**Hand-over after the visit: mobile teaching robot**

The customer equips technical colleges and university labs. They want a six-axis robot arm on a battery-powered base with four mecanum wheels, so that students can learn driving, gripping and path planning on one machine. They expect to take 100 a year.

What they need:

- Payload 2 kg within 400 mm of the waist axis. At full stretch 0.5 kg is enough.
- At least 600 mm of reach from the shoulder axis. It must pick parts off the floor in front and set them down on its own deck, so the waist has to turn at least 160° each way.
- Every arm axis at 40°/s or more, and the base at 0.5 m/s or more.
- Return to a taught point within ±1 mm.
- Base footprint within 500 x 500 mm, upright height within 1.1 m, and 32 kg at most, so that two people can lift it.
- It must not tip with any permitted load, even when braking on a 5° ramp.
- Four hours on a charge at an average of 60 W. Their lab equipment runs on 24 V.
- Dry rooms and delivery vans, 0 to 40 °C. Nobody will lubricate it.
- Students stand beside it. Nothing on the arm may hang loose and snag. It needs an emergency stop on top. Releasing the stop must start nothing, and the computer must stay on. The arm must not crash down when power is cut.

Fixed interfaces:

- Tools bolt on with six M3 screws on a 43 mm circle.
- Tools plug into a four-pole M8 socket, 24 V and 0.5 A.
- Add-on modules sit on the deck, on four 3 mm holes in a 41 mm square or four 4 mm holes in a 74 mm square.

The designer's answer:

**An arm at the front edge that must not tip**

I start with where the arm stands. On the middle of a 445 mm base, a 660 mm arm reaches 437 mm past the front panel. With the waist 143 mm forward it reaches 660 - 79.5 = 580 mm past it, and the deck behind stays free for modules. The price is stability, because the waist is then only 8.5 mm behind the front axle.

So the base has to be heavy at the back. The 3.8 kg battery goes almost over the rear axle, 277 mm behind the front one, and gives 3.8 x 9.81 x 0.277 = 10 N m. I also make the floor and most of the panels of steel. The 4 mm floor weighs about 4.4 kg; in aluminium it would weigh 1.5 kg and cost another 4 N m. I estimate 37 N m holding the base down about the front axle, against 22 N m at most from arm and load. Sideways the wheels stand 186 mm from the middle, which is easier.

**Reaching its own deck**

The shoulder axis is 322 mm above the floor. The links are 237 mm to the elbow, 297 mm to the wrist and 126 mm to the flange: 660 mm in all. A joint housing lets a bracket swing about 110° either way. With a straight upper arm the wrist axis could then come no closer than 310 mm to the shoulder, and a hand pointing straight down would reach only the rear part of the deck. I put a 60° bend in the middle of the upper arm, which shifts both ranges to -80° and +140°. The wrist axis now comes in to 191 mm. The waist turns 179° each way.

**What each axis has to hold**

I estimate that the stretched arm's own weight loads the shoulder with 17 N m. Half a kilogram at the flange adds 0.5 x 9.81 x 0.66 = 3.2 N m, making 20 N m. The worst pose within the brief's load limits comes to about 22.5 N m. Two kilograms at full stretch would need 30 N m.

A frameless motor of 0.75 N m, geared 50 to 1 at 70% efficiency, gives 26 N m. I rate it at 25, with 38 at peak. The elbow carries less, and waist and forearm roll only a few newton metres, but they take the same joint, so J1 to J4 share one set of parts, all but the waist's output bearing with its hub and rings.

At the wrist pitch, 2 kg on the flange gives 2 x 9.81 x 0.126 = 2.5 N m and the hand itself about 0.6. A smaller joint with 0.1 N m x 50 x 0.7 = 3.5 N m does for J6, and for J5 with the load at the flange. All motors are wound for 375 rpm, which is 45°/s at the output.

**Joints that run dry, with a hole through the middle**

The arm may have no loose cable, so J1 to J5 are hollow right through. A standard planetary gear has its shaft in the centre. I choose a polymer strain wave set that runs dry. A cup-shaped flexspline would not fit in a joint 54 mm long, so I use the ring type: a plain toothed ring that meshes with a fixed and an output spline. A 4 mm harness runs through a tube of 9 mm bore in each large joint. The small joints have a 5.5 mm bore, and the lead to J6 is 3 mm.

For the output bearing a steel crossed-roller ring would be stiffer, but heavy at the end of a long arm. Instead the hubs of J2 to J6 have a coned collar that runs between two acetal slide rings, and a wave spring takes up play and wear. The spring's 140 N at a radius of 38 mm keeps a large hub square up to about 5 N m. Beyond that the load seats the collar, after 0.2 mm of movement. Two opposite sensors read a magnet ring on the output, so its run-out cancels.

At the waist a collar won't do. The stretched arm tilts that bearing with about 20 N m, and 0.2 mm across 76 mm would move the hand by 0.2 x 660 / 76 = 1.7 mm, and twice as much if the load changes sides. Only ±1 mm is allowed. So J1 gets a crossed-roller ring of 70 x 86 x 8 mm, whose 0.12 kg does no harm there. Its inner ring is bonded to the hub, and the tie screws clamp its outer ring between two aluminium rings.

Screws clamped on plastic lose their grip by creep. In the large joints dowels therefore carry the torque from link to link. At the 38 N m peak, three 6 mm dowels at 28 mm radius take 452 N each, which is 19 MPa in a 4 mm floor.

**Shells: which are worth a mould**

The housing bracket and the output bracket are each used twice and their oval cover four times, so 200 or 400 of each are needed a year. I mould them in PA6-GF30, stiffer than sintered nylon. That asks for draft, even walls and cores that draw out. Four webs run through the neck of each bracket to stiffen it. The bend, forearm and wrist shells are needed once each, so I sinter them in PA12, which also allows cable ducts that no core could leave. Hubs, drums and end shields are turned from aluminium, and the rings that house the output bearings from acetal, at the waist from aluminium.

**Base, wheels and supply**

A welded box would need straightening and would close off the inside. I screw eight posts of 20 mm aluminium profile to the floor, put a frame of rails on top and hang laser-cut panels on it. The arm stands on its own 4 mm steel plate across two rails.

Each 127 mm wheel carries twelve rollers at 45° between two bent aluminium plates. A roller covers 36° of the wheel and the pitch is 30°, so the next one touches down before the last lifts. At 32 kg, a 5° ramp and 1 m/s² need 59 N, or 59 x 0.0635 / 4 = 0.94 N m a wheel. The bought gear motors give 1.5 N m, and at 100 rpm the base does 0.66 m/s.

The battery holds 25.6 V x 18 Ah = 460 Wh, against 60 W x 4 h = 240 Wh. The arm draws 4 x 1.7 + 2 x 0.5 = 7.8 A at its rating, behind a 10 A fuse. One harness runs from joint board to joint board.

The stop button cuts arm and wheels through two power relays in series. Only the start button pulls their holding relay in again. The computer is fed from ahead of the relays.

**Building it and opening it again**

Each joint is built as a unit and closed by eight tie screws. Side walls go on the floor with their wheel drives fitted, then the battery on its tray, then the top frame and panels. The waist joint is screwed to the arm plate from below before the plate goes on the base. The rest of the arm follows outward, with upper arm, elbow and hand as ready units, and no cover closes for good before the cables under it are plugged. In service, three screws open a large bracket's cover, and a nut rather than glue holds the magnet, so a joint comes apart cleanly.

**Against the brief**

- Payload: to be tested with the hand pointing down, where I estimate at most 22.5 of 25 N m at the shoulder. Missed with the hand level: there the wrist holds 2 kg only with its centre on the flange's face, at 3.1 of 3.5 N m. It allows 1.5 kg 45 mm beyond the face and 1 kg at 120 mm, so a gripper costs payload. J5 needs a motor and gear for 6 N m, a tenth above 2 x 9.81 x 0.246 + 0.6 = 5.4. Their weight, that of the brakes and 0.6 N m for a roller ring at J4 have to fit into the shoulder's last 2.5 N m, or the shoulder needs a stronger drive too. Two kilograms at full stretch exceed the rating, and the controller refuses them, which it tells by the joints' currents.
- Reach and waist: met, 660 mm and 179° each way. With the hand pointing down, the floor in front and the rear half of the deck lie within the joint ranges.
- Speeds: met, 45°/s and 0.66 m/s.
- Repeatability: missed by my own sum if the load changes. The waist's roller ring is preloaded and has no play to tip in. The collar of the forearm roll, 284 mm behind the flange, can still tip the hand by 0.2 x 284 / 76 = 0.75 mm once its load passes 5 N m. With the forearm rolled until the pitch axis stands upright, J5's collar adds 0.2 x 126 / 59 = 0.43 mm, because its 30 N spring holds only 0.9 N m. Together that is 1.18 mm. Approaching a point in the same pose with the same load should avoid most of it. Still, J4 needs the same roller ring as the waist, which adds about 0.17 kg with its hub and rings. J5's 0.43 mm then remains. The other 0.57 mm allow the shoulder an angle error of only 0.57 / 660, or 0.05°, so the errors of output sensors and gears have to be added up over all axes, and the ±1 mm has to be tested with and without load.
- Size: met. The base is 451 x 434 mm over screw heads and wheel bolts, and the arm stands 982 mm high.
- Mass: I budget 26 kg. My tally of the pieces comes nearer 28.7 kg, which is still under 32. That leaves 3.3 kg for the brakes, the stronger J5, J4's roller ring, the battery's guard plate, the lashing points, the arm's rest and any ballast. To be weighed.
- Tipping: to be tested. I estimate a limit of 14°; a 5° ramp plus braking at 1 m/s² amounts to about 11°. The brakes, the stronger J5 and J4's roller ring make the arm heavier and eat into these 3°, so the limit has to be worked out again with them. If it comes near 11°, the base needs ballast over the rear axle.
- Running time and voltage: met, 460 Wh against 240 Wh, at 24 V.
- Temperature: to be tested, once the motors' heat beside polymer gears at 40 °C and the play of the acetal rings at 0 °C are worked out.
- Lubrication: met once the ball bearings are ordered greased and sealed, which their plain numbers 6802, 6804 and 6805 don't say yet. Joint gears and slide rings run dry, and the waist's roller ring is ordered greased and sealed. Their wear life is to be tested.
- Nothing to snag: met for the bare arm, missed with a tool plugged in. The tool socket lies under a hatch in the forearm, so a plugged tool leaves the hatch off and its own lead outside. The socket has to move to the flange and turn with the tool, fed from J6's board through that joint's own bore; room for it there has to be found.
- Stop: met. One button on top cuts the power to arm and wheels, its release starts nothing and the computer stays on. Whether the base then stands still on a ramp isn't shown: 5° puts 32 x 9.81 x sin 5° x 0.0635 / 4 = 0.43 N m on each gear motor. If their friction is less, the wheels need brakes too.
- Power cut: to be tested for the fall, missed for a hand under the arm. There are no brakes. Relays short the motor windings, and I expect the loaded arm to sink at about 8°/s. It does not crash down, but it is not held either. It can pin a hand, so shoulder, elbow, forearm roll and wrist pitch need brakes that close without power and open by hand. Room for them has to be found, and their weight loads the shoulder too.
- Tool and module interfaces: met, by the screw circle, the M8 socket, whose 0.5 A brings the arm to 8.3 A behind its 10 A fuse, and both hole squares. But the battery lies 12 mm under the deck sheet at the 41 mm square, where a long screw could pierce it. It needs a guard plate.

The base has open vents and a notch in the deck, so it is for dry rooms and dry vans only. Nothing holds it in a moving van yet: it needs lashing points and a rest for the arm, and then a shaking test.

The brakes, the socket at the flange, the stronger J5 and J4's roller ring are not in the model below yet. All four hold up its release: brakes and socket because students stand beside it, J5 and the roller ring because payload and repeatability fail without them. The battery's guard plate, the lashing points and the arm's rest are also missing from the model and have to be added first.

design.py (build123d, millimetres) builds the pieces and their assembly, and ends with product, the parts list, where each made piece names the folder of its shop programs. Its other words: bodies: what moves as one, the first standing still; joins: how the copies of a body hold; joints: a tree, each at 0 in the pose drawn; couples: gears, screws, belts and cables; rolls: how it runs on the floor; cables: drawn only; order: each copy with the way it comes from, and how far; show: about six seconds of the product at work; along: threaded on before the wire is fixed; yearly: how many are made in a year; spec: the ratings, loads, sizes and flows of such a product; drives: what moves each axis; tools: tool points with their payload; tolerances: datums, sizes and fits that matter, by piece. Part 1 of 4:

FILE: design.py
"""Six-axis polymer cobot arm on a battery-powered base with four mecanum wheels."""
import functools
import math
from bisect import bisect
from itertools import accumulate
from types import SimpleNamespace as Sizes

from build123d import *


# ---------------------------------------------------------------- axes and pose
ARM_X = 143  # waist axis from the middle of the base
UPPER_ARM, FOREARM, HAND = 237, 297, 126  # J2 to J3, J3 to J5, J5 to the flange
BEND = 60  # angle between the two brackets of the upper arm
SHOULDER_POSE, ELBOW_POSE, ROLL_POSE, PITCH_POSE, FLANGE_POSE = -8.4, 87.1, -109, 61, 7.5

# ---------------------------------------------------------------- fasteners
CLEAR = {2.5: 2.9, 3: 3.4, 4: 4.5, 5: 5.5}  # clearance holes
PITCH = {2.5: 0.45, 3: 0.5, 4: 0.7, 5: 0.8}
CAP_HEAD = {2.5: (4.5, 2), 3: (5.5, 2.5), 4: (7, 3), 5: (8.5, 4)}  # ISO 4762: head, key
BUTTON_HEAD = {3: (5.7, 1.65, 2), 4: (7.6, 2.2, 2.5), 5: (9.5, 2.75, 3)}  # ISO 7380: head, height, key
SUNK_KEY = {3: 2, 4: 2.5, 5: 3}  # ISO 10642; the head is 2.24 d across
HEX_HEAD = {4: (7, 2.8)}  # ISO 4017: flats, height
LOCK_NUT = {3: (5.5, 2.4, 4), 4: (7, 3.2, 5)}  # ISO 10511: flats, hexagon, height
COUNTERBORE = {3: 6, 4: 7.5}
INSERT_LENGTH = {3: 6, 4: 8}
WASHER = {3: (7, 3.2, 0.5), 4: (8, 4.3, 0.5)}  # ISO 7089 M3, ISO 7092 M4
LEAD_IN, REAMED = 0.4, 0.2  # a chamfer; what a reamer takes

# ---------------------------------------------------------------- base
BASE_LENGTH, DECK_Z, BELLY_Z = 445, 170, 28
FRAME_Y = 147  # outer face of the frame
PROFILE = 20
# The body is of steel and the battery lies over the rear axle: together they set 37 N m about the front axle, against 22 at most within the load diagram.
# Load diagram: 2 kg within 400 of the waist axis, 0.5 kg at full reach. With the hand level, the wrist takes 2 kg on the flange's face, 1.5 kg 45 and 1 kg 120 beyond it.
# The controller keeps to it by the joints' currents and thermistors, and ramps the wheels at 1 m/s2.
SHEET, WALL_T, FLOOR_T, ARM_PLATE_T = 2, 3, 4, 4
SEAM = 0.5  # between neighbouring panels
EDGE_BREAK = 0.25  # the cut edges of the steel panels are broken before they are coated: the small panels are tumbled, the large ones chamfered
END_X = BASE_LENGTH / 2
FRAME_X, FRAME_TOP, FLOOR_Z = END_X - SHEET, DECK_Z - SHEET, BELLY_Z + FLOOR_T
OUTER_X, INNER_X = FRAME_X - PROFILE / 2, 92.5  # posts and cross rails
RAIL_Y, RAIL_Z = FRAME_Y - PROFILE / 2, FRAME_TOP - PROFILE / 2
LONG_RAIL, CROSS_RAIL, POST = 2 * OUTER_X - PROFILE, 2 * RAIL_Y - PROFILE, FRAME_TOP - PROFILE - FLOOR_Z
SLOT, SLOT_LIP, SLOT_WIDE, SLOT_FLOOR, CORE_HOLE = 5.2, 1.8, 11, 3.7, 4.2  # slot 5 profile
RAIL_THREAD, RAIL_COUNTERBORE, RAIL_SEAT, CUBE_WALL, ANGLE_T = 15, 10, 3, 4, 3
SIDE_Y = FRAME_Y + WALL_T
BULGE_X, BULGE_ROOT, BULGE_NOSE, BULGE_Y, BULGE_R = 80.5, 75, 43, 191, 12
BULGE_SCREW = (38, 183.5)
FOOT_SCREW, KEY_WAY = (35, 181), 10  # in the floor: for the bulges, and for the key of the wheels' set screws
TONGUE, TONGUE_X = 16, 25  # a side wall stands on two tongues of the floor, which so set the height of the axles
FIELD_DEPTH, FIELD_R, FIELD_MARGIN, FIELD_WIDTHS = 1, 7, 6, (66, 34)  # sunk fields on the nose and the flanks
BAY_X = BULGE_X + SEAM  # where the wheel bays and the front deck begin
SPLIT_Z, RISE_Z = 102, 120  # seam between upper and lower panels, and its raised middle
END_RISE, BAY_RISE = (87, 63), (46, 26)  # half widths of the raised middle at its foot and top
END_GAP = 1.5  # open slit along the raised middle of the end panels
UPPER_SCREW_Z, LOWER_SCREW_Z = 136.5, (92.5, 37.5)
VENT_WIDTH = 2
VENTS = [(6, 9, (16, 104), (45, 78)), (10, 10, (29, 64.5), (10, 41.5))]  # count, pitch, ends of the innermost slot
VENT_STUB = ((-14, 58.5), (-10.5, 54.3))  # the start of an eleventh slot, on one side only
DECK_SCREWS = (-177, 40)
DECK_NOTCH = (67, 30, 43)  # its floor, half widths at floor and mouth
DECK_CABLE_HOLE = (-103, 14)
DECK_PATTERNS = [(-152, 41, 3), (-15, 74, 4)]  # accessory holes: middle, square, diameter
ARM_PLATE_Y, ARM_SCREW_Y, STRIP_SCREW_Y = 55, 43, 95
STOP_AT, BUTTONS_AT, PANEL_HOLE = (183, -108), [(124, -114), (124, -82)], 16.2
GAUGE_AT, GAUGE_HOLE = (168, 90), (26, 46)
CHARGE_AT, CHARGE_HOLE = (-115, 130), 12.2  # charging socket in the far end panel
BATTERY, BATTERY_X, BATTERY_PLAY = (140, 214, 70), -126, 0.5
TRAY = Sizes(t=3, top=54, width=120, lip=(100, 16), window=(60, 20))  # bridges the rear motors
STRAP_WIDTH, STRAP_T, STRAP_Y = 30, 2, 45  # the straps close the battery in fore and aft, the tray's lips at the sides
FOOT_HOLE, FOOT_TIP = 85, 92  # of tray and straps
PAD, PAD_GAP = (50, STRAP_WIDTH, 6), 4  # foam under a strap, squeezed by a third
POWER_BOARD, POWER_BOARD_AT, POWER_BOARD_HOLES = (100, 150), (55, -40), (90, 140)
COMPUTER, COMPUTER_AT, COMPUTER_HOLES = (85, 56), (55, 70), (58, 49)
BOARD_T, STANDOFF, STANDOFF_D = 1.6, 10, 4.2

# ---------------------------------------------------------------- wheels
WHEEL_R, WHEEL_X, WHEEL_Y, WHEEL_WIDTH = 63.5, 151.5, 186, 50
ROLLERS, ROLLER_R, ROLLER_LENGTH, ROLLER_ANGLE = 12, 9.4, 50, 45
ROLLER_CIRCLE = WHEEL_R - ROLLER_R
BUSH = Sizes(bore=4, d=5.5, oversize=0.04, length=6, flange=9.5, t=0.75)
CORE_D = 8  # the tube in a roller
ROLLER_PLAY, AXLE = 0.25, 3  # the screw clamps a smooth sleeve between the tabs; the bushes run on it, and it sets their end play
TAB_SEAT = ROLLER_LENGTH / 2 + BUSH.t + ROLLER_PLAY  # inner face of a tab from the roller's middle
PLATE_T, PLATE_BEND_R, PLATE_K = 1.5, 1.5, 0.38
TAB_R, TAB_ROOT, TOOTH_CORNER, NOTCH_AT, NOTCH_R = 4.3, 46, (57.3, 7), (43.5, 11), 1  # radial, tangential
WHEEL_BORE, WHEEL_SCREW_R, WHEEL_SCREWS, SPACER_D = 22, 22.5, 6, 56
WHEEL_CLOCK = 4.5  # first roller from the level
HUB_FLANGE_T, HUB_PILOT, HUB_END, HUB_NECK, HUB_SET_SCREW, HUB_HOLLOW = 4, 5, 117, 20, 120, 10
CIRCLIP = Sizes(groove=23.9, groove_width=1.3, t=1.2, width=3, lug=4.4, gap=4.2, land=1.7)  # DIN 471 25 x 1.2
WHEEL_BEARING, BEARING_SPACER = (25, 37, 7), (33, 7)  # two 6805 carry a wheel and, by its circlip, its thrust; their spacer: bore, length
HOUSING = Sizes(d=56, back=112, floor=4, room=34.6, screw_r=23.5, screw_hole=3.2, screw_seat=3)
GEARMOTOR = Sizes(d=36, gear=39.5, can=57, encoder=14, boss=22, boss_h=2.5, shaft=8, flat=7, reach=20, cut=16, screw_r=14)

# ---------------------------------------------------------------- joints
LARGE = Sizes(
    name="Large", d=105, body_d=103, screw=4, nose=1, ring=9.5, face_step=0, drum_from=20.2, drum_to=47, length=54,
    hub_d=72, hub_plate=10, hub_length=17, hub_room=67, collar_d=80, collar_from=8.5, collar=5, slide=1.5,
    spring=Sizes(d=82.5, bore=73.5, t=0.8, fitted=1, free=3, newtons=140),
    tie_r=46, tie_screw=45, link_r=42.5, link_holes=(6, 30), cup_screw_r=23, cup_holes=(3, 90), cup_screw=10, output_r=23,
    dowel=Sizes(d=6, hub_r=28, hub_holes=(30, 150, 270), hub_length=24, hub_depth=14.5, shield_r=40, shield_holes=(3, 0), shield_length=10, shield_depth=6.5),
    pitch_d=60, flex_wall=1.5, cup_bore=34, spline_to=28, spline_d=99, drum_bore=99, drum_flange=(82, 3),
    bearing=(20, 32, 7), shaft_bore=15, cam_seat=22, cam_hub=32, rotor_stop=43,
    tube=Sizes(d=14, end=12, bore=9, start=-8, bush=(16, 8), journal=10.5, nut=14), magnet_d=27,
    stator_d=70, stack=10, stack_from=34.5, coil_end=5, gap_d=51, air=0.6, rotor_bore=40, slots=18, poles=20,
    cup_d=76, spigot_from=44, floor_from=52, floor_to=60, boss_d=66, lead_r=28,
)
SMALL = Sizes(
    name="Small", d=80, body_d=78, screw=3, nose=3, ring=6.5, face_step=0.3, drum_from=31, drum_to=52, length=67,
    hub_d=57, hub_plate=10, hub_length=14, hub_room=49, collar_d=60.6, collar_from=8.7, collar=3, slide=1,
    spring=Sizes(d=62.2, bore=58, t=0.5, fitted=0.7, free=2.5, newtons=30),
    tie_r=34.5, tie_screw=50, link_r=34.5, link_holes=(8, 22.5), cup_screw_r=17, cup_holes=(6, 30), cup_screw=12, output_r=21.5,
    dowel=Sizes(d=3, hub_r=24.5, hub_holes=(30, 150), hub_length=8, hub_depth=5, shield_r=34.5, shield_holes=(2, 90), shield_length=8, shield_depth=4),
    pitch_d=42, flex_wall=1, cup_bore=26, spline_to=31, spline_d=78, drum_bore=75, drum_flange=(62, 3),
    bearing=(15, 24, 5), shaft_bore=11, cam_seat=16.5, cam_hub=24.5, rotor_stop=20,
    tube=Sizes(d=10, end=8, bore=5.5, start=1.7, bush=(12, 6), journal=9, nut=10), magnet_d=25,
    stator_d=40, stack=8, stack_from=36, coil_end=3.6, gap_d=25.5, air=0.4, rotor_bore=17, slots=12, poles=14,
    cup_d=45, spigot_from=49.5, floor_from=50.5, floor_to=57, boss_d=62, lead_r=16.3,
)
TIES, TIE_CLOCK, OUTPUT_SCREWS = 8, 7.5, 6
# A screw's grip on plastic creeps away, so dowels carry a large joint's torque: from the link to the shield, on to the fixed spline, and from the
# output spline through the hub to the next link. Under a dome they are hollow and stand round the screws. The wrist's small dowels only set its zero.
DOWEL_TIGHT, DOWEL_SLIP = 0.02, 0.03
DOWEL_TRAVEL = 0.3  # the polymer splines take their dowels in radial slots: close in the way of the torque, free for scatter and heat
MILLED_ZONE, JIG_ZONE = 0.02, 0.05  # position of dowel holes that are reamed in one set-up on the mill, and in a bushed jig
DOWEL_ROOM = MILLED_ZONE + JIG_ZONE  # where the steel arm plate and the carrier drop onto a hub's dowels
SPLINE_DOWEL = Sizes(r=45, holes=(4, 75), length=32)
HOLLOW_DOWEL = Sizes(d=6, wall=0.75, slot=0.7, length=8)  # ISO 13337
# The collar of a hub runs between two coned slide rings, and a wave spring behind the front one takes up their play and wear, sideways too.
# It holds a large hub square up to 5 N m; beyond that the load seats the collar, and the spring lies flat after 0.2.
FLANK, WAVES, SLIDE_GAP = 20, 4, 0.5
# The waist bears the tilting load of the whole arm, and a collar's 0.2 would there move the stretched hand by 1.7. It alone runs in a crossed-roller ring.
# The two rings that house it stay a gap apart, so that the tie screws clamp its outer ring; their holes are close, to leave a wall beside its seat.
WAIST_BEARING = Sizes(bore=70, d=86, width=8, start=6.5, race=76.6, mouth=77.6, ridge=80.6, lip=79, relief=0.5, gap=0.1, tie_hole=4.3)
RATIO, CAM_WIDTH, CAM_HUB, SHAFT_FLAT, SPLINE_GAP = 50, 12.5, 5, 0.7, 0.5
FACE_BAND = 65  # outside it the face of a small front ring lies lower
RUNNING, BOND, COLLAR_PLAY = 0.1, 0.04, 0.2  # on a diameter: at spigots and in plastic bushes, under adhesive, and round a hub's collar, on which acetal shrinks in the cold
PILOT, BUSH_TIGHT, BUSH_PLAY, ELASTIC_BOND = 0.04, 0.05, 0.08, 0.2  # the play on a pilot; a plastic bush outside and inside; the bed of a cable tube
PRESS, SLIP, END_FLOAT = 0.012, 0.01, 0.4  # a rotor's inner rings are tight; its outer rings slide in their seats, between shoulders that leave it some float
JOINT_BOARD = Sizes(d=60, hole=18, screw_r=25, screws=(110, 250, 340), spacer=4, notch=6, notch_from=14)
GAP_PAD = Sizes(length=15, width=10, free=5, at=(3.5, 21))  # leads the heat of a large joint's bridge into the shield; the board squeezes it by a fifth
MAGNET_T, HALL_BOARD_T = 3, 1.2
TUBE_PITCH, TUBE_NUT_T, TUBE_THREAD = 0.75, 2, 3  # the nut that holds the magnet; the length of its thread
LEAD_HOLE, LEAD_BORE, FLAT_WIDTH = 5, 3.8, 4
ZERO_MARK = Sizes(inner=10, outer=30, width=1, depth=0.3)  # on the tool flange

# ---------------------------------------------------------------- links
# A bracket stands on its joint's axis (y), with the cheek at +y and the round base at -z.
NECK, WRIST_NECK = 96, 59  # axis to base
# Rows: z, half width, front y, y of the widest line, back y, fullness in front, fullness behind
BRACKET_ROWS = [
    (-NECK, 51.5, -51.5, 0, 51.5, 2, 2),
    (-90, 51.5, -51.5, 0, 51.5, 2, 2),
    (-84, 50, -50, 2, 51.7, 2, 2),
    (-78, 46.5, -47.5, 7, 52.7, 2, 2),
    (-72, 43, -43.5, 15, 54.6, 1.85, 2),
    (-66, 42.5, -38, 22, 56.6, 1.6, 2),  # rounder behind, for an even wall
    (-58, 46, -26, 28, 58.8, 1.45, 2.3),
    (-48, 49.3, -12, 30, 59.5, 2, 2.8),
    (-34, 51.3, -8, 30, 59.5, 2.8, 3),
    (-18, 51.5, -8, 30, 59.5, 3, 3),
    (0, 51.5, -8, 30, 59.5, 3, 3),
]
CORE_ROWS = [  # the hollow of a large bracket's dome, as far as a round core can be drawn from it
    (-NECK - 1, 47.7, -47.7, 0, 60, 2, 2.4),
    (-90, 47.3, -47.3, 0, 60, 2, 2.4),
    (-84, 45.6, -45.6, 2, 60, 2, 2.1),
    (-78, 42, -42.8, 8, 60, 2, 2),
    (-72, 38.7, -38.4, 17, 60, 1.85, 2.05),
    (-66, 37, -32, 25, 60, 1.6, 2.05),
    (-56, 34.8, -16.4, 31.5, 60, 1.45, 2.05),
]
WRIST_ROWS = [
    (-WRIST_NECK, 39, -39, 0, 39, 2, 2),
    (-54, 39, -39, 1, 39.3, 2, 2),
    (-49, 38.8, -38.6, 6, 41.5, 2, 2.2),
    (-44, 38.3, -36.5, 16, 45, 2.1, 2.5),
    (-39, 38, -26, 27, 48, 2.1, 2.9),
    (-32, 38.3, 2, 34, 49.5, 2.1, 3.4),
    (-22, 39.2, 17, 36, 50, 2.4, 3.9),
    (-10, 39.5, 20, 36, 50, 2.5, 4),
    (0, 39.5, 20, 36, 50, 2.5, 4),
]
CASE_Y, WRIST_CASE_Y = 32, 31  # the cheeks that carry a joint's housing
OUTPUT_Y, WRIST_OUTPUT_Y = LARGE.length - CASE_Y, SMALL.length - WRIST_CASE_Y  # the cheeks on a joint's output
DISC_T, DISC_D = 5, 102  # flange between an output and its cheek
SHELL, LINK_FLOOR, CARRIER_FLOOR, RIB, DRAFT = 3.5, 4, 3, 2.5, 0.7
SLOPE = math.tan(math.radians(DRAFT))
ROOT_R, SHUT_OFF = 1.2, 5  # the round in a moulded inside corner, half of a web; the lean of faces where a mould shuts on itself
KNEE_ARC = 40  # the round between cheek and crown reaches from gusset to gusset
LIP_LAND = [(46.2, 55), (46.2, -30), (48.4, -41), (52.5, -54), (52.5, 55)]  # tops the lip round a cover, which would end in a feather edge: y, z
DOME_MOUTH, CARRIER_MOUTH = (8, -77.8), (6, -49.7)  # where a screw well runs out through the skin, a notch leaves a land: its width and lowest z
SADDLE_EASE = [(33, -25), (45, -19), (45, 0)]  # takes the feather edges off the horns of the carrier's saddle: x, z
CROWN_GAP, CROWN_R = 2, 68  # the dome under a joint
GROOVE = 0.6  # moulded seams
COVER = Sizes(r=47.5, seat=45, straight=26, end=70, screw_r=38.5, screw_seat=47.5, wall=2.8, rim=3.5, room=46.5, tie=RIB)
CARRIER_COVER = Sizes(r=35, seat=45, straight=2, end=37, screw_r=28, screw_seat=46.5, wall=2, rim=6, room=32.5, tie=7)
COVER_SCREWS, COVER_GAP, COVER_BOSS, COVER_REACH = (90, 210, 330), 0.25, 9.2, 18
DOME_SCREWS, DOME_SEAT, DOME_BORE = (30, 150, 270), 7, 8.2
BOSS_CORE = Sizes(inset=3.2, length=5, width=2, depth=5.5)
WRIST_SCREW_R, CARRIER_SCREWS, WRIST_SEAT = 27, (67.5, 112.5, 247.5, 292.5), 6
POCKET = [(25, -20), (48.1, -20), (46.8, -40), (43.6, -53), (38, -66), (25, -58.8)]  # cored gusset beside the drum: x, z; its floor lies on the dome
POCKET_TO, POCKET_R, POCKET_FLOOR_R = COVER.seat - SHELL, 1.1, 0.8
POCKET_RIB = Sizes(x=34, depth=3)  # stands back from the cheek's face
# Four webs run from the cheek through the duct and under the crown to the walls of the dome, and make a stiff knee of the neck.
WEB = Sizes(t=2.2, clear_r=35, clear_z=-72, haunch=6, lid_gap=0.7, notch=39)  # they keep clear of board and cover
WRIST_ROOM_R, WRIST_ROOM_TO, WRIST_HOLES = 30.5, 45, (20, 6, 6)  # the last: circle, count, diameter
WRIST_HOLE_FLOOR = 1.5  # the holes are blind, and keep drips and wires off the board behind them
DUCT = [(45.5, 0), (46.7, -22.4), (39, -32), (31, -39.8), (22.5, -45.2), (22.5, -60.5), (26.2, -62.2), (23, -64), (19.2, -65.7), (14, -67.3), (7, -68.7)]  # under the cover, down to the dome: x, z
WRIST_DUCT, WRIST_DUCT_WIDTH = [(33.5, -25), (45, -25), (45, -38), (42, -45), (37.5, -51), (34, -56), (25, -56), (25, -45), (31, -44.5), (33.5, -42)], 14
CARRIER_DUCT = [(39, -25), *WRIST_DUCT[1:-3], (25, -44.5), (34, -44.5), (37, -42), (37, -34), (39, -32)]  # stays behind the cheek's face, which shuts it off from the saddle
BEND_FLANGE = 6
BEND_LEG = UPPER_ARM / 2 / math.cos(math.radians(BEND / 2)) - NECK
BEND_R = (BEND_LEG - BEND_FLANGE) / math.tan(math.radians(BEND / 2))
FOREARM_LENGTH = FOREARM - NECK - LARGE.length - WRIST_NECK
FOREARM_ROWS = [(DISC_T, 51.5), (14, 51.3), (30, 49), (46, 44.5), (62, 40.5), (74, 39.2), (FOREARM_LENGTH - 4, 39)]  # z, radius
HATCH = Sizes(z=36, length=26, width=22, r=4, t=2)  # service hatch on the far side of the forearm
CATCH = Sizes(ledge=1.5, x=-36, t=1.2, width=8, barb=0.9, nose=4)  # its two catches and the collar that they grip
PRY = Sizes(length=6, width=1.5, under=1, depth=3, collar=3.2)  # a notch beside each long edge, which reaches under the hatch
TOOL_SOCKET = Sizes(d=10, length=8, flange=(13, 2), tail=(9, 7), nut=(12, 2.5), bridge=13.6, seat=(-34.5, -37))  # M8, 4 pins, IEC 61076-2-104; under the hatch
WRIST_SPIGOT = Sizes(bore=56, length=3, play=0.3, boss=11)  # centres the wrist on the forearm, and is keyed by its bosses
LINK_BORE = LARGE.tube.d + 0.3  # where a cable tube enters a link
HARNESS_D = 4
FORK = Sizes(z=-50, gap=3.5, to=50)  # two nibs on the inner webs, which grip the cable beyond its twisting length

UP = (Align.CENTER, Align.CENTER, Align.MIN)
DOWN = (Align.CENTER, Align.CENTER, Align.MAX)


# ---------------------------------------------------------------- helpers
def polar(r, angle):
    return r * math.cos(math.radians(angle)), r * math.sin(math.radians(angle))


def circle_of(r, count, first=0):
    return [polar(r, first + 360 * k / count) for k in range(count)]


def corners(width, height, at=(0, 0)):
    return [(at[0] + i * width / 2, at[1] + j * height / 2) for i in (-1, 1) for j in (-1, 1)]


def chamfered(points):
    """The (radius, z) corners of a turned piece, from (diameter, z) corners; a third number chamfers that corner."""
    out = []
    for before, (d, z, *cut), after in zip(points[-1:] + points[:-1], points, points[1:] + points[:1]):
        here = Vector(d / 2, z)
        out += [here + (Vector(p[0] / 2, p[1]) - here).normalized() * cut[0] for p in (before, after)] if cut else [here]
    return out


def section(points):
    return Plane.XZ * Face(Wire.make_polygon(chamfered(points)))


def holes(points, d, start, end, plane=Plane.XY):
    """Round holes along the plane's normal, to be taken from a piece."""
    return [Solid.make_cylinder(d / 2, abs(end - start), Plane(plane.from_local_coords((x, y, min(start, end))), z_dir=plane.z_dir)) for x, y in points]


def sleeve(outer, bore, start, end):
    with BuildPart() as part:
        revolve(section([(bore, start), (outer, start), (outer, end), (bore, end)]), Axis.Z)
    return part.part


def laser_cut(outline, thickness):
    with BuildPart() as part:
        extrude(outline, thickness, dir=(0, 0, 1))
    return part.part


# ---------------------------------------------------------------- link shells
CHEEK = Plane(origin=(0, 0, 0), x_dir=(-1, 0, 0), z_dir=(0, 1, 0))  # its y is the bracket's z, its normal the joint's axis


def half_outline(z, half, mid, reach, across, along):
    """From one side of a bracket to the other, reaching out from the widest line."""
    turns = [k * math.pi / 400 for k in range(401)]
    fine = [Vector(half * math.copysign(abs(math.cos(t)) ** (2 / across), math.cos(t)), mid + reach * (math.sin(t) ** (2 / along) if 0 < k < 400 else 0), z) for k, t in enumerate(turns)]
    run = [0, *accumulate((b - a).length for a, b in zip(fine, fine[1:]))]
    spots = [(bisect(run, s := run[-1] * k / 14) - 1, s) for k in range(1, 14)]
    points = [fine[0], *(fine[i] + (fine[i + 1] - fine[i]) * ((s - run[i]) / (run[i + 1] - run[i])) for i, s in spots), fine[-1]]
    ways = [Vector(0, way * math.copysign(run[-1] / 14, reach), 0) for way in (1, -1)]
    return Edge.make_spline(points, ways, parameters=list(range(15)), scale=False)


def even(rows, count):
    """Rows at even steps, on curves that pass through the given ones and never overshoot them."""
    rates = [[(v - u) / (b[0] - a[0]) for u, v in zip(a, b)] for a, b in zip(rows, rows[1:])]
    slopes = [rates[0], *([2 * p * q / (p + q) if p * q > 0 else 0 for p, q in zip(a, b)] for a, b in zip(rates, rates[1:])), rates[-1]]
    out = []
    for i in range(count):
        z = rows[0][0] + (rows[-1][0] - rows[0][0]) * i / (count - 1)
        k = min(bisect([r[0] for r in rows], z), len(rows) - 1) - 1
        h = rows[k + 1][0] - rows[k][0]
        t = (z - rows[k][0]) / h
        out.append([(1 + 2 * t) * (1 - t) ** 2 * a + t * (1 - t) ** 2 * h * p + t * t * (3 - 2 * t) * b + t * t * (t - 1) * h * q for a, b, p, q in zip(rows[k], rows[k + 1], slopes[k], slopes[k + 1])])
    return out


def outlines(rows):
    return [Wire([half_outline(z, half, mid, back - mid, behind, behind), half_outline(z, half, mid, front - mid, 2, ahead)]) for z, half, front, mid, back, ahead, behind in rows]


@functools.cache
def bracket_skin(large):
    """A round base that flows into a cheek, which ends in a half round about the joint's axis."""
    wires = outlines(even(BRACKET_ROWS, 21) if large else even(WRIST_ROWS, 16))
    tip = Solid.revolve(Face(wires[-1]).split(Plane.YZ), -180, Axis.Y)
    return Solid.make_loft(wires).fuse(tip).solid()


def oval(c, grow=0):
    """Outline of a cover: round about the axis, drawn out toward the bracket's base."""
    r = c.r + grow
    with BuildSketch() as outline:
        with BuildLine():
            ThreePointArc((r, 0), (0, r), (-r, 0))
            Line((-r, 0), (-r, -c.straight))
            EllipticalCenterArc((0, -c.straight), r, c.end - c.straight + grow, start_angle=180, arc_size=180)
            Line((r, -c.straight), (r, 0))
        make_face()
    return outline.sketch


def oval_prism(c, grow, lean):
    """From a cover's seat out past the skin; lean: 1 if it widens by the draft, -1 if it narrows."""
    with BuildPart() as prism:
        loft([CHEEK.offset(c.seat + rise) * oval(c, grow + lean * rise * SLOPE) for rise in (0, COVER_REACH)])
    return prism.part


def cover_screws(c):
    return [polar(c.screw_r, a) for a in COVER_SCREWS]


def side_view(points, width):
    return Solid.extrude(Face(Wire.make_polygon([(-width / 2, y, z) for y, z in points])), (width, 0, 0))


def pins(points, d, start, end, plane=Plane.XY):
    """Cored holes along the plane's normal, which widen from d at the start by the draft."""
    far = d / 2 + abs(end - start) * SLOPE
    return [Solid.make_cone(d / 2, far, abs(end - start), Plane(plane.from_local_coords((x, y, start)), z_dir=plane.z_dir * math.copysign(1, end - start))) for x, y in points]


def well_mouth(r, angle, width, low):
    """Opens a screw well outward where its wall would thin to nothing."""
    with BuildPart() as notch:
        with BuildSketch(Plane.YZ.offset(r)):
            with Locations((0, low + width)):
                SlotOverall(2 * width, width, rotation=90)
        extrude(amount=width, taper=-DRAFT)
    return notch.part.rotate(Axis.Z, angle)


def cheek_room(c, floor, duct=()):
    """The room under a cover, with the three bosses for its screws left standing."""
    with BuildPart() as room:
        with BuildSketch(CHEEK.offset(floor)):
            Circle(c.room - (c.seat - floor) * SLOPE)
            if duct:
                Polygon(*duct[::-1], *[(-x, z) for x, z in duct], align=None)
            with PolarLocations(c.screw_r, 3, COVER_SCREWS[0]):
                Circle(COVER_BOSS / 2, mode=Mode.SUBTRACT)
                Rectangle(15, c.tie, align=(Align.MIN, Align.CENTER), mode=Mode.SUBTRACT)
        extrude(amount=c.seat - floor, taper=-DRAFT)
        add(oval_prism(c, COVER_GAP, 1))
        add(holes(cover_screws(c), 4, c.seat - INSERT_LENGTH[3] - 1, c.seat, CHEEK))
        add(pins(cover_screws(c), 3.2, floor, c.seat, CHEEK))
    return room.part


DOME_POINTS = [polar(LARGE.link_r, a) for a in DOME_SCREWS]
CROWN_Z = -LARGE.d / 2 - CROWN_GAP
HUB_DOWELS = {u.name: [polar(u.dowel.hub_r, a) for a in u.dowel.hub_holes] for u in (LARGE, SMALL)}
SHIELD_DOWELS = {u.name: circle_of(u.dowel.shield_r, *u.dowel.shield_holes) for u in (LARGE, SMALL)}
CHEEK_HUB_DOWELS = {name: [(-x, y) for x, y in points] for name, points in HUB_DOWELS.items()}  # as a cheek sees them
CHEEK_SHIELD_DOWELS = {name: [(y, -x) for x, y in points] for name, points in SHIELD_DOWELS.items()}
DISC_DOWELS = [(x, -y) for x, y in HUB_DOWELS["Large"]]  # a disc faces its hub
CASE_CHEEK = Sizes(face=CASE_Y, bore=LARGE.boss_d + 0.3, screws=circle_of(LARGE.link_r, LARGE.link_holes[0]), dowels=CHEEK_SHIELD_DOWELS["Large"], webs=[(5.7, -33.5), (15.2, -30.5)])  # webs: x, top
OUTPUT_CHEEK = Sizes(face=OUTPUT_Y + DISC_T, bore=LINK_BORE, screws=circle_of(LARGE.output_r, OUTPUT_SCREWS), dowels=CHEEK_HUB_DOWELS["Large"], webs=[(5.7, -8), (17.2, 26)])


def crown(cheek, inset=0):
    """All that lies under the top of the dome, which falls away from the cheek by the draft."""
    axis = Plane((0, cheek.face, CROWN_Z - CROWN_R), z_dir=(0, -1, 0))
    return Solid.make_cone(CROWN_R - inset + 30 * SLOPE, CROWN_R - inset - 100 * SLOPE, 130, axis.offset(-30))


def gussets(cheek, grow=0):
    with BuildPart() as pockets:
        with BuildSketch(CHEEK.offset(cheek.face)) as outline:
            Polygon(*POCKET[::-1], align=None)
            Circle(LARGE.d / 2 + 0.5, mode=Mode.SUBTRACT)
            fillet(outline.vertices(), POCKET_R)
            if grow:
                offset(amount=grow)
        extrude(amount=POCKET_TO + grow - cheek.face, taper=DRAFT)
        if not grow:
            with BuildSketch(CHEEK.offset(cheek.face + POCKET_RIB.depth)):
                with Locations((POCKET_RIB.x, 0)):
                    Rectangle(WEB.t, 2 * NECK)
            extrude(amount=POCKET_TO - cheek.face, taper=-DRAFT, mode=Mode.SUBTRACT)
            fillet(pockets.edges().filter_by_position(Axis.Y, POCKET_TO - 0.1, POCKET_TO + 0.1), POCKET_FLOOR_R)
        mirror(about=Plane.YZ)
        add(Pos(0, 2 * grow - 5, 0) * bracket_skin(True), mode=Mode.INTERSECT)
    return pockets.part


def knee(cheek):
    """The round between the cheek and the crown."""
    axis = Axis((0, 0, CROWN_Z - CROWN_R), (0, 1, 0))
    with BuildPart() as blend:
        with BuildSketch(Plane.YZ):
            with Locations((cheek.face - ROOT_R, CROWN_Z + ROOT_R * (1 - 2 * SLOPE))):
                Rectangle(2 * ROOT_R, 2 * ROOT_R, align=(Align.MIN, Align.MAX))
                Circle(ROOT_R, mode=Mode.SUBTRACT)
        revolve(axis=axis, revolution_arc=KNEE_ARC)
    return blend.part.rotate(axis, -KNEE_ARC / 2)


def joint_room(cheek):
    with BuildPart() as room:
        with BuildSketch(CHEEK.offset(cheek.face)):
            with Locations((0, -10)):
                Rectangle(130, 130)
        extrude(amount=-90)
        add([crown(cheek), knee(cheek)], mode=Mode.SUBTRACT)
    return room.part


def bracket_outside(cheek):
    with BuildPart() as outside:
        add(bracket_skin(True))
        add([joint_room(cheek), gussets(cheek), well_mouth(LARGE.link_r, DOME_SCREWS[2], *DOME_MOUTH)], mode=Mode.SUBTRACT)
    return outside.part


def cheek_webs(cheek):
    """The part of the webs that stands in the duct; it rises into the hollow of the cover."""
    floor, top, inner = cheek.face + LINK_FLOOR, COVER.seat + COVER_REACH, cheek.webs[0][0]
    with BuildPart() as webs:
        with BuildSketch(CHEEK.offset(floor)):
            for x, head in cheek.webs:
                with Locations((-x, head), (x, head)):
                    Rectangle(WEB.t, NECK + head, align=(Align.CENTER, Align.MAX))
        extrude(amount=top - floor, taper=DRAFT)
        with BuildSketch(CHEEK.offset(floor)):
            with Locations([(side * (inner + FORK.gap / 2) / 2, FORK.z) for side in (-1, 1)]):
                RectangleRounded(inner - FORK.gap / 2, RIB, 0.8)
        extrude(amount=FORK.to - floor, taper=DRAFT)
        add(Pos(0, -COVER.wall - WEB.lid_gap, 0) * bracket_skin(True), mode=Mode.INTERSECT)
    return webs.part


def dome_webs(cheek):
    high = NECK + 1 + CROWN_Z
    root = WEB.t / 2 + high * SLOPE
    with BuildPart() as webs:
        with BuildSketch(Plane.XZ):
            with Locations([(side * x, -NECK - 1) for side in (-1, 1) for x, _ in cheek.webs]):
                Polygon((-WEB.t / 2, 0), (WEB.t / 2, 0), (root, high), (-root, high), align=None)
        extrude(amount=LARGE.d / 2, both=True)
    return webs.part


def dome_room(cheek):
    """The bays between the webs, rounded at the webs' roots, and the room for the board under them."""
    with BuildPart(mode=Mode.PRIVATE) as bays:
        add(Solid.make_loft(outlines(even(CORE_ROWS, 9))))
        add(crown(cheek, RIB - 0.2), mode=Mode.INTERSECT)
        add(pins([(0, 0)], LARGE.body_d - 2 * RIB, CROWN_Z, -NECK - 2), mode=Mode.INTERSECT)
        add(dome_webs(cheek), mode=Mode.SUBTRACT)
    d, shoulder = 2 * WEB.clear_r, WEB.clear_z - WEB.haunch
    with BuildPart() as room:
        for bay in bays.solids():
            flanks = [face for face in bay.faces().filter_by(GeomType.PLANE) if abs(face.normal_at().X) > 0.9]
            add(bay.fillet(ROOT_R, [edge for face in flanks for edge in face.edges() if edge.center().Z > -NECK]))
        revolve(section([(0, -NECK - 1), (d + 2 * (NECK + 1 + shoulder) * SLOPE, -NECK - 1), (d, shoulder), (d - 2 * WEB.haunch, WEB.clear_z), (0, WEB.clear_z)]), Axis.Z)
    return room.part


def cheek_core(cheek):
    floor = cheek.face + LINK_FLOOR
    with BuildPart() as core:
        add(cheek_room(COVER, floor, DUCT))
        add(side_view(LIP_LAND, LARGE.d))
        add(cheek_webs(cheek), mode=Mode.SUBTRACT)
        bottom = core.faces().filter_by_position(Axis.Y, floor - 0.1, floor + 0.1).sort_by(SortBy.AREA)[-1]
        fillet([edge for edge in bottom.edges() if edge.bounding_box().max.Z > CROWN_Z - RIB], ROOT_R)
        for points, d in (([(0, 0)], cheek.bore), (cheek.screws, CLEAR[4])):
            add(pins(points, d, cheek.face, floor + ROOT_R, CHEEK))
        add(pins([p for p in cheek.screws if math.hypot(*p) > COVER.screw_r], CAP_HEAD[4][0] + 0.4, floor, floor + ROOT_R, CHEEK))  # seats for the heads beside the wall
    return core.part


def dome_core(cheek):
    """The hollow of the dome, round three screw bosses whose ribs centre it on a spigot."""
    with BuildPart() as core:
        add(dome_room(cheek))
        with BuildSketch(Plane.XY.offset(-NECK - 1)):
            with PolarLocations(LARGE.link_r, 3, DOME_SCREWS[0]):
                Circle(DOME_BORE / 2 + RIB)
                Rectangle(10, DOME_BORE + 2, align=(Align.MIN, Align.CENTER))
                Rectangle(2 * (LARGE.link_r - LARGE.boss_d / 2 - 0.25), RIB)
        extrude(amount=45, taper=-DRAFT, mode=Mode.SUBTRACT)
        add(holes(DOME_POINTS, HOLLOW_DOWEL.d, -NECK - 1, HOLLOW_DOWEL.length / 2 + 0.5 - NECK))
        with BuildSketch(Plane.XY.offset(-NECK - 1)):  # cores out the lumps between the bosses and the wall
            with PolarLocations(LARGE.body_d / 2 - BOSS_CORE.inset, 3, DOME_SCREWS[0]):
                SlotOverall(BOSS_CORE.length, BOSS_CORE.width, rotation=90)
        extrude(amount=BOSS_CORE.depth + 1, taper=DRAFT)
    return core.part


def dome_pins():
    return [a.fuse(b) for a, b in zip(pins(DOME_POINTS, CLEAR[4], HOLLOW_DOWEL.length / 2 + 0.5 - NECK, DOME_SEAT - NECK), pins(DOME_POINTS, DOME_BORE, DOME_SEAT - NECK, CROWN_Z))]


def large_bracket(cheek):
    with BuildPart() as bracket:
        add(bracket_outside(cheek))
        add(dome_core(cheek), mode=Mode.SUBTRACT)
        add(cheek_core(cheek), mode=Mode.SUBTRACT)
        add(dome_pins(), mode=Mode.SUBTRACT)
        add(holes(cheek.dowels, LARGE.dowel.d, cheek.face, cheek.face + LINK_FLOOR, CHEEK), mode=Mode.SUBTRACT)  # reamed
    return bracket.part


def make_housing_bracket():
    """Shoulder, and top of the upper arm: the joint's end shield is screwed to its cheek."""
    return large_bracket(CASE_CHEEK)


def make_output_bracket():
    """Foot of the upper arm, and elbow: its cheek is screwed to the joint's hub."""
    return large_bracket(OUTPUT_CHEEK)


def make_output_disc():
    """Lies between a large hub and the link that it carries."""
    with BuildSketch() as outline:
        Circle(DISC_D / 2)
        Circle(LINK_BORE / 2, mode=Mode.SUBTRACT)
        with PolarLocations(LARGE.output_r, OUTPUT_SCREWS):
            Circle(CLEAR[4] / 2, mode=Mode.SUBTRACT)
        with Locations(DISC_DOWELS):
            Circle(LARGE.dowel.d / 2 + 0.15, mode=Mode.SUBTRACT)
    return laser_cut(outline.sketch, DISC_T)


def cover_hollow(c, large):
    with BuildPart() as hollow:
        add(oval_prism(c, -c.rim, -1))
        if large:  # the rim is left out where the webs pass
            with BuildSketch(CHEEK.offset(c.seat)):
                with Locations((0, -c.end)):
                    Rectangle(WEB.notch, c.r / 2)
            extrude(amount=COVER_REACH, taper=SHUT_OFF)
        add(Pos(0, -c.wall, 0) * bracket_skin(large), mode=Mode.INTERSECT)
        add(pins(cover_screws(c), 12, c.seat, c.seat + COVER_REACH, CHEEK), mode=Mode.SUBTRACT)
    return hollow.part


def cover(c, large):
    with BuildPart() as lid:
        add(oval_prism(c, 0, -1))
        add(bracket_skin(large), mode=Mode.INTERSECT)
        add(cover_hollow(c, large), mode=Mode.SUBTRACT)
        add(holes(cover_screws(c), CLEAR[3], c.seat, c.screw_seat, CHEEK), mode=Mode.SUBTRACT)
        add(pins(cover_screws(c), 7.5 if large else 6.5, c.screw_seat, c.seat + COVER_REACH, CHEEK), mode=Mode.SUBTRACT)
    return lid.part


def make_oval_cover():
    return cover(COVER, True)


def make_carrier_cover():
    return cover(CARRIER_COVER, False)


def small_bracket(face_y, duct, screws, well):
    """What the two wrist brackets share: a base that cradles the joint, a cheek and the cable duct."""
    saddle = SMALL.d / 2 + 1.5
    with BuildPart(mode=Mode.PRIVATE) as base_room:
        add(holes([(0, 0)], 2 * WRIST_ROOM_R, -WRIST_NECK, -saddle - 3))
        add(holes([p for p in screws if math.hypot(*p) < WRIST_ROOM_R], WRIST_SPIGOT.boss, -WRIST_NECK, 0), mode=Mode.SUBTRACT)
    with BuildPart() as bracket:
        add(bracket_skin(False))
        add(holes([(0, 0)], 2 * saddle, -60, face_y, CHEEK), mode=Mode.SUBTRACT)
        add(base_room.part, mode=Mode.SUBTRACT)
        add(side_view(duct, WRIST_DUCT_WIDTH), mode=Mode.SUBTRACT)
        add(holes(screws, CLEAR[3], -WRIST_NECK, WRIST_SEAT - WRIST_NECK), mode=Mode.SUBTRACT)
        add(holes(screws, well, WRIST_SEAT - WRIST_NECK, -22), mode=Mode.SUBTRACT)
    return bracket.part


WRIST_SCREWS = [polar(WRIST_SCREW_R, a) for a in DOME_SCREWS]
CARRIER_SCREW_POINTS = [polar(SMALL.link_r, a) for a in CARRIER_SCREWS]
CARRIER_DOWELS = [(-y, x) for x, y in SHIELD_DOWELS["Small"]]
WRIST_DOWEL_DEPTH = SMALL.dowel.shield_length - SMALL.dowel.shield_depth + 1.5


def make_wrist_bracket():
    screws = circle_of(SMALL.link_r, *SMALL.link_holes)
    with BuildPart() as bracket:
        add(small_bracket(WRIST_CASE_Y, WRIST_DUCT, WRIST_SCREWS, WASHER[3][0] + 0.5))
        add(holes([(0, 0)], 2 * WRIST_ROOM_R - 1, WRIST_CASE_Y, WRIST_ROOM_TO, CHEEK), mode=Mode.SUBTRACT)
        add(holes(screws, CLEAR[3], WRIST_CASE_Y, WRIST_CASE_Y + WRIST_SEAT, CHEEK), mode=Mode.SUBTRACT)
        add(holes(screws, COUNTERBORE[3] + 0.2, WRIST_CASE_Y + WRIST_SEAT, 60, CHEEK), mode=Mode.SUBTRACT)
        add(holes(circle_of(*WRIST_HOLES[:2]), WRIST_HOLES[2], WRIST_ROOM_TO + WRIST_HOLE_FLOOR, 60, CHEEK), mode=Mode.SUBTRACT)
        add(holes(CHEEK_SHIELD_DOWELS["Small"], SMALL.dowel.d, WRIST_CASE_Y, WRIST_CASE_Y + WRIST_DOWEL_DEPTH, CHEEK), mode=Mode.SUBTRACT)  # reamed
    return bracket.part


def make_carrier():
    """Carries J6 on the output of J5."""
    face, floor = WRIST_OUTPUT_Y - SMALL.nose / 2, WRIST_OUTPUT_Y + CARRIER_FLOOR
    with BuildPart() as carrier:
        add(small_bracket(face, CARRIER_DUCT, CARRIER_SCREW_POINTS, COUNTERBORE[3] + 0.2))
        with BuildSketch(CHEEK.offset(face)):
            Polygon(*SADDLE_EASE, *[(-x, z) for x, z in SADDLE_EASE[::-1]], align=None)
        extrude(amount=-face, mode=Mode.SUBTRACT)
        add([well_mouth(SMALL.link_r, angle, *CARRIER_MOUTH) for angle in CARRIER_SCREWS[2:]], mode=Mode.SUBTRACT)
        add(holes([(0, 0)], SMALL.hub_d + 0.3, face, WRIST_OUTPUT_Y, CHEEK), mode=Mode.SUBTRACT)  # pilot for the hub
        add(cheek_room(CARRIER_COVER, floor), mode=Mode.SUBTRACT)
        add(holes([(0, 0)], 16, face, floor, CHEEK), mode=Mode.SUBTRACT)
        add(holes(circle_of(SMALL.output_r, OUTPUT_SCREWS), CLEAR[3], face, floor, CHEEK), mode=Mode.SUBTRACT)
        add(holes(CHEEK_HUB_DOWELS["Small"], SMALL.dowel.d + DOWEL_ROOM, face, floor, CHEEK) + holes(CARRIER_DOWELS, SMALL.dowel.d, -WRIST_NECK, WRIST_DOWEL_DEPTH - WRIST_NECK), mode=Mode.SUBTRACT)  # reamed
    return carrier.part


BEND_ENDS = [Rot(0, -BEND / 2, 0) * Pos(0, 0, -BEND_LEG) * Rot(180, 0, 0), Rot(0, BEND / 2, 0) * Pos(0, 0, BEND_LEG)]  # z out of each end


def make_bend():
    """The middle of the upper arm; its origin is where the lines of the two brackets meet."""
    r, sunk = LARGE.body_d / 2, HOLLOW_DOWEL.length / 2
    flange = section([(60, -BEND_FLANGE), (2 * (r - GROOVE), -BEND_FLANGE), (2 * (r - GROOVE), GROOVE - BEND_FLANGE), (2 * r, GROOVE - BEND_FLANGE),
                      (2 * r, 0, LEAD_IN), (LARGE.boss_d, 0), (LARGE.boss_d, 3, LEAD_IN), (60, 3)])
    with BuildPart(mode=Mode.PRIVATE) as end:
        revolve(flange, Axis.Z)
        add(holes(DOME_POINTS, 12, -sunk - INSERT_LENGTH[4] - 4, -BEND_FLANGE))
        add(holes(DOME_POINTS, 5, -sunk - INSERT_LENGTH[4] - 2, 0), mode=Mode.SUBTRACT)
        add(holes(DOME_POINTS, HOLLOW_DOWEL.d, -sunk, 0), mode=Mode.SUBTRACT)
    with BuildPart() as bend:
        with BuildSketch(Plane(BEND_ENDS[1] * Pos(0, 0, -BEND_FLANGE))):
            Circle(r)
            Circle(r - SHELL, mode=Mode.SUBTRACT)
        revolve(axis=Axis((BEND_R / math.cos(math.radians(BEND / 2)), 0, 0), (0, -1, 0)), revolution_arc=BEND)
        add([place * end.part for place in BEND_ENDS])
    return bend.part


def forearm_body(inset, start, end):
    with BuildPart() as body:
        with BuildSketch(Plane.XZ):
            with BuildLine():
                side = Spline([(r - inset, z) for z, r in FOREARM_ROWS], tangents=[(0, 1), (0, 1)])
                Polyline(side @ 1, (0, FOREARM_ROWS[-1][0]), (0, FOREARM_ROWS[0][0]), side @ 0)
            make_face()
            with Locations((0, start)):
                Rectangle(60, end - start, align=(Align.MIN, Align.MIN), mode=Mode.INTERSECT)
        revolve(axis=Axis.Z)
    return body.part


def hatch_prism(grow, inset=None, outside=False):
    """The hatch's outline through the forearm's wall; with an inset, only what lies inside or outside that depth."""
    with BuildPart() as prism:
        with BuildSketch(Plane.YZ.offset(CATCH.x)):
            with Locations((0, HATCH.z)):
                RectangleRounded(HATCH.width + 2 * grow, HATCH.length + 2 * grow, HATCH.r + grow)
        extrude(amount=-20)
        if inset is not None:
            add(forearm_body(inset, DISC_T, FOREARM_ROWS[-1][0]), mode=Mode.SUBTRACT if outside else Mode.INTERSECT)
    return prism.part


def pry_notches():
    with BuildPart() as notches:
        with BuildSketch(Plane.YZ.offset(CATCH.x)):
            with Locations([(side * (HATCH.width / 2 + 0.2 + (PRY.width - PRY.under) / 2), HATCH.z) for side in (-1, 1)]):
                RectangleRounded(PRY.width + PRY.under, PRY.length, 0.5)
        extrude(amount=-20)
        add(forearm_body(PRY.depth, DISC_T, FOREARM_ROWS[-1][0]), mode=Mode.SUBTRACT)
    return notches.part


def wrist_spigot():
    s = WRIST_SPIGOT
    d = 2 * WRIST_ROOM_R - s.play
    with BuildPart() as spigot:
        revolve(section([(s.bore, FOREARM_LENGTH), (d, FOREARM_LENGTH), (d, FOREARM_LENGTH + s.length, LEAD_IN), (s.bore, FOREARM_LENGTH + s.length)]), Axis.Z)
        add(holes(WRIST_SCREWS, s.boss + s.play, FOREARM_LENGTH, FOREARM_LENGTH + s.length), mode=Mode.SUBTRACT)
    return spigot.part


def make_forearm():
    floor, front, bore = DISC_T + LINK_FLOOR, FOREARM_ROWS[-1][0], WRIST_SPIGOT.bore
    inside, outside = TOOL_SOCKET.seat
    with BuildPart() as forearm:
        add(forearm_body(0, DISC_T, front))
        add(forearm_body(SHELL, floor, front), mode=Mode.SUBTRACT)
        add(holes([(0, 0)], LINK_BORE, 0, floor), mode=Mode.SUBTRACT)
        revolve(section([(bore, front), (SMALL.body_d - 2 * GROOVE, front), (SMALL.body_d - 2 * GROOVE, front + GROOVE), (SMALL.body_d, front + GROOVE),
                         (SMALL.body_d, FOREARM_LENGTH, LEAD_IN), (bore, FOREARM_LENGTH)]), Axis.Z)
        with BuildSketch(Plane.XY.offset(FOREARM_LENGTH)):  # bosses for the wrist's screws
            with PolarLocations(WRIST_SCREW_R + 2.5, 3, DOME_SCREWS[0]):
                SlotCenterToCenter(5, 9)
        extrude(amount=-INSERT_LENGTH[3] - 4)
        add(wrist_spigot())
        add(holes(WRIST_SCREWS, 4, FOREARM_LENGTH - INSERT_LENGTH[3] - 2, FOREARM_LENGTH), mode=Mode.SUBTRACT)
        add(holes(circle_of(LARGE.output_r, OUTPUT_SCREWS), CLEAR[4], 0, floor), mode=Mode.SUBTRACT)
        add(holes(DISC_DOWELS, LARGE.dowel.d, 0, floor), mode=Mode.SUBTRACT)  # reamed
        add(hatch_prism(PRY.collar, SHELL - 1))  # collar
        add(hatch_prism(0.2, HATCH.t, outside=True), mode=Mode.SUBTRACT)
        add(hatch_prism(-CATCH.ledge), mode=Mode.SUBTRACT)
        add(pry_notches(), mode=Mode.SUBTRACT)
        with BuildSketch(Plane.YZ.offset(outside)):  # bridge for the tool socket
            with Locations((0, HATCH.z)):
                Rectangle(TOOL_SOCKET.bridge, HATCH.length + PRY.collar)
                Circle(TOOL_SOCKET.d / 2 + 0.15, mode=Mode.SUBTRACT)
        extrude(amount=inside - outside)
    return forearm.part

def make_hatch():
    """Lies flush in a rebate of the forearm; a catch on each long side snaps behind the collar, and its ramp lets go when the hatch is prised."""
    y, grip = HATCH.width / 2 - CATCH.ledge - 0.2, CATCH.x + 0.1
    with BuildPart() as hatch:
        add(hatch_prism(0, HATCH.t, outside=True))
        with BuildSketch(Plane.XY.offset(HATCH.z - CATCH.width / 2)):
            Polygon((-55, y - CATCH.t), (grip + CATCH.nose, y - CATCH.t), (grip + CATCH.nose, y - 0.3), (grip + CATCH.barb / 2, y + CATCH.barb), (grip, y), (-55, y), align=None)
            mirror(about=Plane.XZ)
        extrude(amount=CATCH.width)
        add(forearm_body(0, DISC_T, FOREARM_ROWS[-1][0]), mode=Mode.INTERSECT)
    return hatch.part


# ---------------------------------------------------------------- joint units
def ring_split(u):
    return u.nose + u.ring


def rings_end(u):
    return u.nose + 2 * u.ring


def bearing_from(u):
    return u.hub_plate - u.bearing[2]


def collar_middle(u):
    return u.collar_from + u.collar / 2


def collar_half(u, d):
    """Half the thickness of the coned collar at a diameter."""
    return u.collar / 2 - (d - u.hub_d) / 2 * math.tan(math.radians(FLANK))


def spring_from(u):
    return u.collar_from - u.slide - u.spring.fitted


def tube_shoulder(u):
    return bearing_from(u) - END_FLOAT - 0.5


def cam_from(u):
    return u.spline_to - CAM_WIDTH


def spline_floor(u):
    """The output spline's floor stays clear of the cam when the rotor has floated to its front stop."""
    return cam_from(u) - END_FLOAT - SPLINE_GAP


def tie_seat(u):
    return u.nose + u.screw + 0.3


def board_z(u):
    return u.floor_to + JOINT_BOARD.spacer


def magnet_z(u):
    """The output's magnet ring turns under the board, which so lifts off freely."""
    return (u.floor_to + board_z(u) - MAGNET_T) / 2


def tie_points(u):
    return circle_of(u.tie_r, TIES, TIE_CLOCK)


def cup_points(u):
    return circle_of(u.cup_screw_r, *u.cup_holes)


BOARD_POINTS = [polar(JOINT_BOARD.screw_r, a) for a in JOINT_BOARD.screws]
SPLINE_DOWELS = circle_of(SPLINE_DOWEL.r, *SPLINE_DOWEL.holes)


def hub_profile(u, closed=False):
    middle, rim, bed = collar_middle(u), collar_half(u, u.collar_d), u.tube.end + ELASTIC_BOND
    seat, floor, relief = u.bearing[1] + SLIP, bearing_from(u) - END_FLOAT, u.bearing[1] - 4
    centre = [(bed, u.tube.start - 0.2), (0, u.tube.start - 0.2), (0, 0)] if closed else [(bed, 0)]
    return [(u.hub_d, 0, LEAD_IN), (u.hub_d, u.collar_from), (u.collar_d, middle - rim), (u.collar_d, middle + rim), (u.hub_d, u.collar_from + u.collar), (u.hub_d, u.hub_length, LEAD_IN),
            (u.hub_room, u.hub_length, LEAD_IN), (u.hub_room, u.hub_plate), (seat, u.hub_plate, LEAD_IN), (seat, floor), (relief, floor), (relief, tube_shoulder(u)), (bed, tube_shoulder(u)), *centre]


def hub(u, closed=False, profile=None):
    with BuildPart() as part:
        revolve(section(profile or hub_profile(u, closed)), Axis.Z)
        add(holes(circle_of(u.output_r, OUTPUT_SCREWS), u.screw, 0, u.hub_plate), mode=Mode.SUBTRACT)
        add(holes(cup_points(u), CLEAR[u.screw], 0, u.hub_plate), mode=Mode.SUBTRACT)
        add(holes(cup_points(u), COUNTERBORE[u.screw], 0, u.screw + 0.3), mode=Mode.SUBTRACT)
        if not closed:
            add(holes(HUB_DOWELS[u.name], u.dowel.d - DOWEL_TIGHT, 0, min(u.dowel.hub_depth, u.hub_plate)), mode=Mode.SUBTRACT)
            if u.dowel.hub_depth < u.hub_plate:  # room for the reamer
                add(holes(HUB_DOWELS[u.name], u.dowel.d - REAMED, 0, u.dowel.hub_depth + 1), mode=Mode.SUBTRACT)
    return part.part


def slide_ring_profile(u):
    """A coned angle that takes half of the collar; z = 0 is the middle of the collar."""
    outer, skirt, bore, back = u.collar_d + 2 * u.slide - PILOT, u.collar_d + COLLAR_PLAY, u.hub_d + 0.4, u.collar / 2 + u.slide
    return [(skirt, SLIDE_GAP / 2), (outer, SLIDE_GAP / 2), (outer, back), (bore, back), (bore, collar_half(u, bore)), (skirt, collar_half(u, skirt))]


def ring_profile(u, front):
    """An orange ring; z = 0 is the face where the two meet."""
    seat, bore = u.collar_d + 2 * u.slide, u.hub_d + 0.6
    depth = ring_split(u) - spring_from(u) if front else u.collar_from + u.collar + u.slide - ring_split(u)
    rim = [(u.d, u.ring - u.face_step, 0.5), (FACE_BAND, u.ring - u.face_step), (FACE_BAND, u.ring)] if front and u.face_step else [(u.d, u.ring, 0.5)]
    return [(seat, 0, 0.3), (u.d, 0, 0.3), *rim, (bore, u.ring, LEAD_IN), (bore, depth), (seat, depth)]


def slide_ring(u):
    with BuildPart() as ring:
        revolve(section(slide_ring_profile(u)), Axis.Z)
    return ring.part


def orange_ring(u, front, profile=None, tie_hole=None):
    with BuildPart() as ring:
        revolve(section(profile or ring_profile(u, front)), Axis.Z)
        add(holes(circle_of(u.tie_r, TIES), tie_hole or CLEAR[u.screw], 0, u.ring), mode=Mode.SUBTRACT)
        if front:
            add(holes(circle_of(u.tie_r, TIES), COUNTERBORE[u.screw], ring_split(u) - tie_seat(u), u.ring), mode=Mode.SUBTRACT)
    return ring.part


def drum_profile(u):
    """A large drum stands clear of its ring, and bears on the fixed spline alone."""
    bore, t = u.drum_flange
    mouth = [(u.drum_bore, u.spline_to), (u.drum_bore, u.drum_from, LEAD_IN)] if u.spline_to > u.drum_from else []
    return [(u.body_d, u.drum_from, 0.3), (u.body_d, u.drum_to, 0.3), (u.drum_bore, u.drum_to, LEAD_IN), (u.drum_bore, u.spline_to + t), (bore, u.spline_to + t), (bore, u.spline_to), *mouth]


def drum(u):
    with BuildPart() as part:
        revolve(section(drum_profile(u)), Axis.Z)
        add(holes(tie_points(u), CLEAR[u.screw], u.spline_to, u.spline_to + u.drum_flange[1]), mode=Mode.SUBTRACT)
        if u is LARGE:
            add(holes(SPLINE_DOWELS, u.dowel.d + RUNNING, u.spline_to, u.spline_to + u.drum_flange[1]), mode=Mode.SUBTRACT)
    return part.part


def shield_profile(u):
    mouth, shoulder, seat_to, spigot = u.stack_from - 1, u.stack_from + u.stack, u.floor_from + u.bearing[2], u.drum_bore - RUNNING
    back = [(u.boss_d, u.length, LEAD_IN if u.floor_to < u.length else 0), (u.boss_d, u.floor_to, LEAD_IN if u.floor_to > u.length else 0)]
    return [(u.cup_d, mouth, LEAD_IN), (u.cup_d, u.spigot_from), (spigot, u.spigot_from, LEAD_IN), (spigot, u.drum_to), (u.body_d, u.drum_to, 0.3), (u.body_d, u.length, 0.3),
            *[p if p[2] else p[:2] for p in back], (u.bearing[1] - 4, u.floor_to), (u.bearing[1] - 4, seat_to), (u.bearing[1] + SLIP, seat_to), (u.bearing[1] + SLIP, u.floor_from, LEAD_IN),
            (u.stator_d - 2, u.floor_from), (u.stator_d - 2, shoulder), (u.stator_d + BOND, shoulder), (u.stator_d + BOND, mouth, LEAD_IN)]


def shield_threads(u):
    """Tapped holes of the end shield: points, thread, from, to."""
    through = u.length - u.spigot_from <= 3 * u.screw
    return [(tie_points(u), u.screw, u.spigot_from, u.length if through else u.spigot_from + 9),
            (circle_of(u.link_r, *u.link_holes), u.screw, u.length, u.spigot_from if through else u.length - 8),
            (BOARD_POINTS, 3, u.floor_to, u.floor_from if JOINT_BOARD.screw_r < u.cup_d / 2 else u.spigot_from)]


def shield(u):
    with BuildPart() as part:
        revolve(section(shield_profile(u)), Axis.Z)
        for points, d, start, end in shield_threads(u):
            add(holes(points, d, start, end), mode=Mode.SUBTRACT)
            if end not in (u.length, u.spigot_from, u.floor_from):  # room for the tap
                add(holes(points, d - PITCH[d], end, end + math.copysign(2, end - start)), mode=Mode.SUBTRACT)
        add(holes([(u.lead_r, 0)], LEAD_HOLE, u.floor_from, u.floor_to), mode=Mode.SUBTRACT)
        add(holes(SHIELD_DOWELS[u.name], u.dowel.d - DOWEL_TIGHT, u.length, u.length - u.dowel.shield_depth), mode=Mode.SUBTRACT)
        add(holes(SHIELD_DOWELS[u.name], u.dowel.d - REAMED, u.length, u.length - u.dowel.shield_depth - 1), mode=Mode.SUBTRACT)  # room for the reamer
        if u is LARGE:
            add(holes(SPLINE_DOWELS, u.dowel.d - DOWEL_TIGHT, u.length, u.spigot_from), mode=Mode.SUBTRACT)
            add(holes(DOME_POINTS, HOLLOW_DOWEL.d, u.length, u.length - HOLLOW_DOWEL.length / 2), mode=Mode.SUBTRACT)
    return part.part


def rotor_span(u):
    return u.stack_from - 2, u.stack_from + u.stack + 2


def set_screw_z(u):
    return cam_from(u) - CAM_HUB / 2


def shaft_end(u):
    return u.floor_from + u.bearing[2] + LEAD_IN
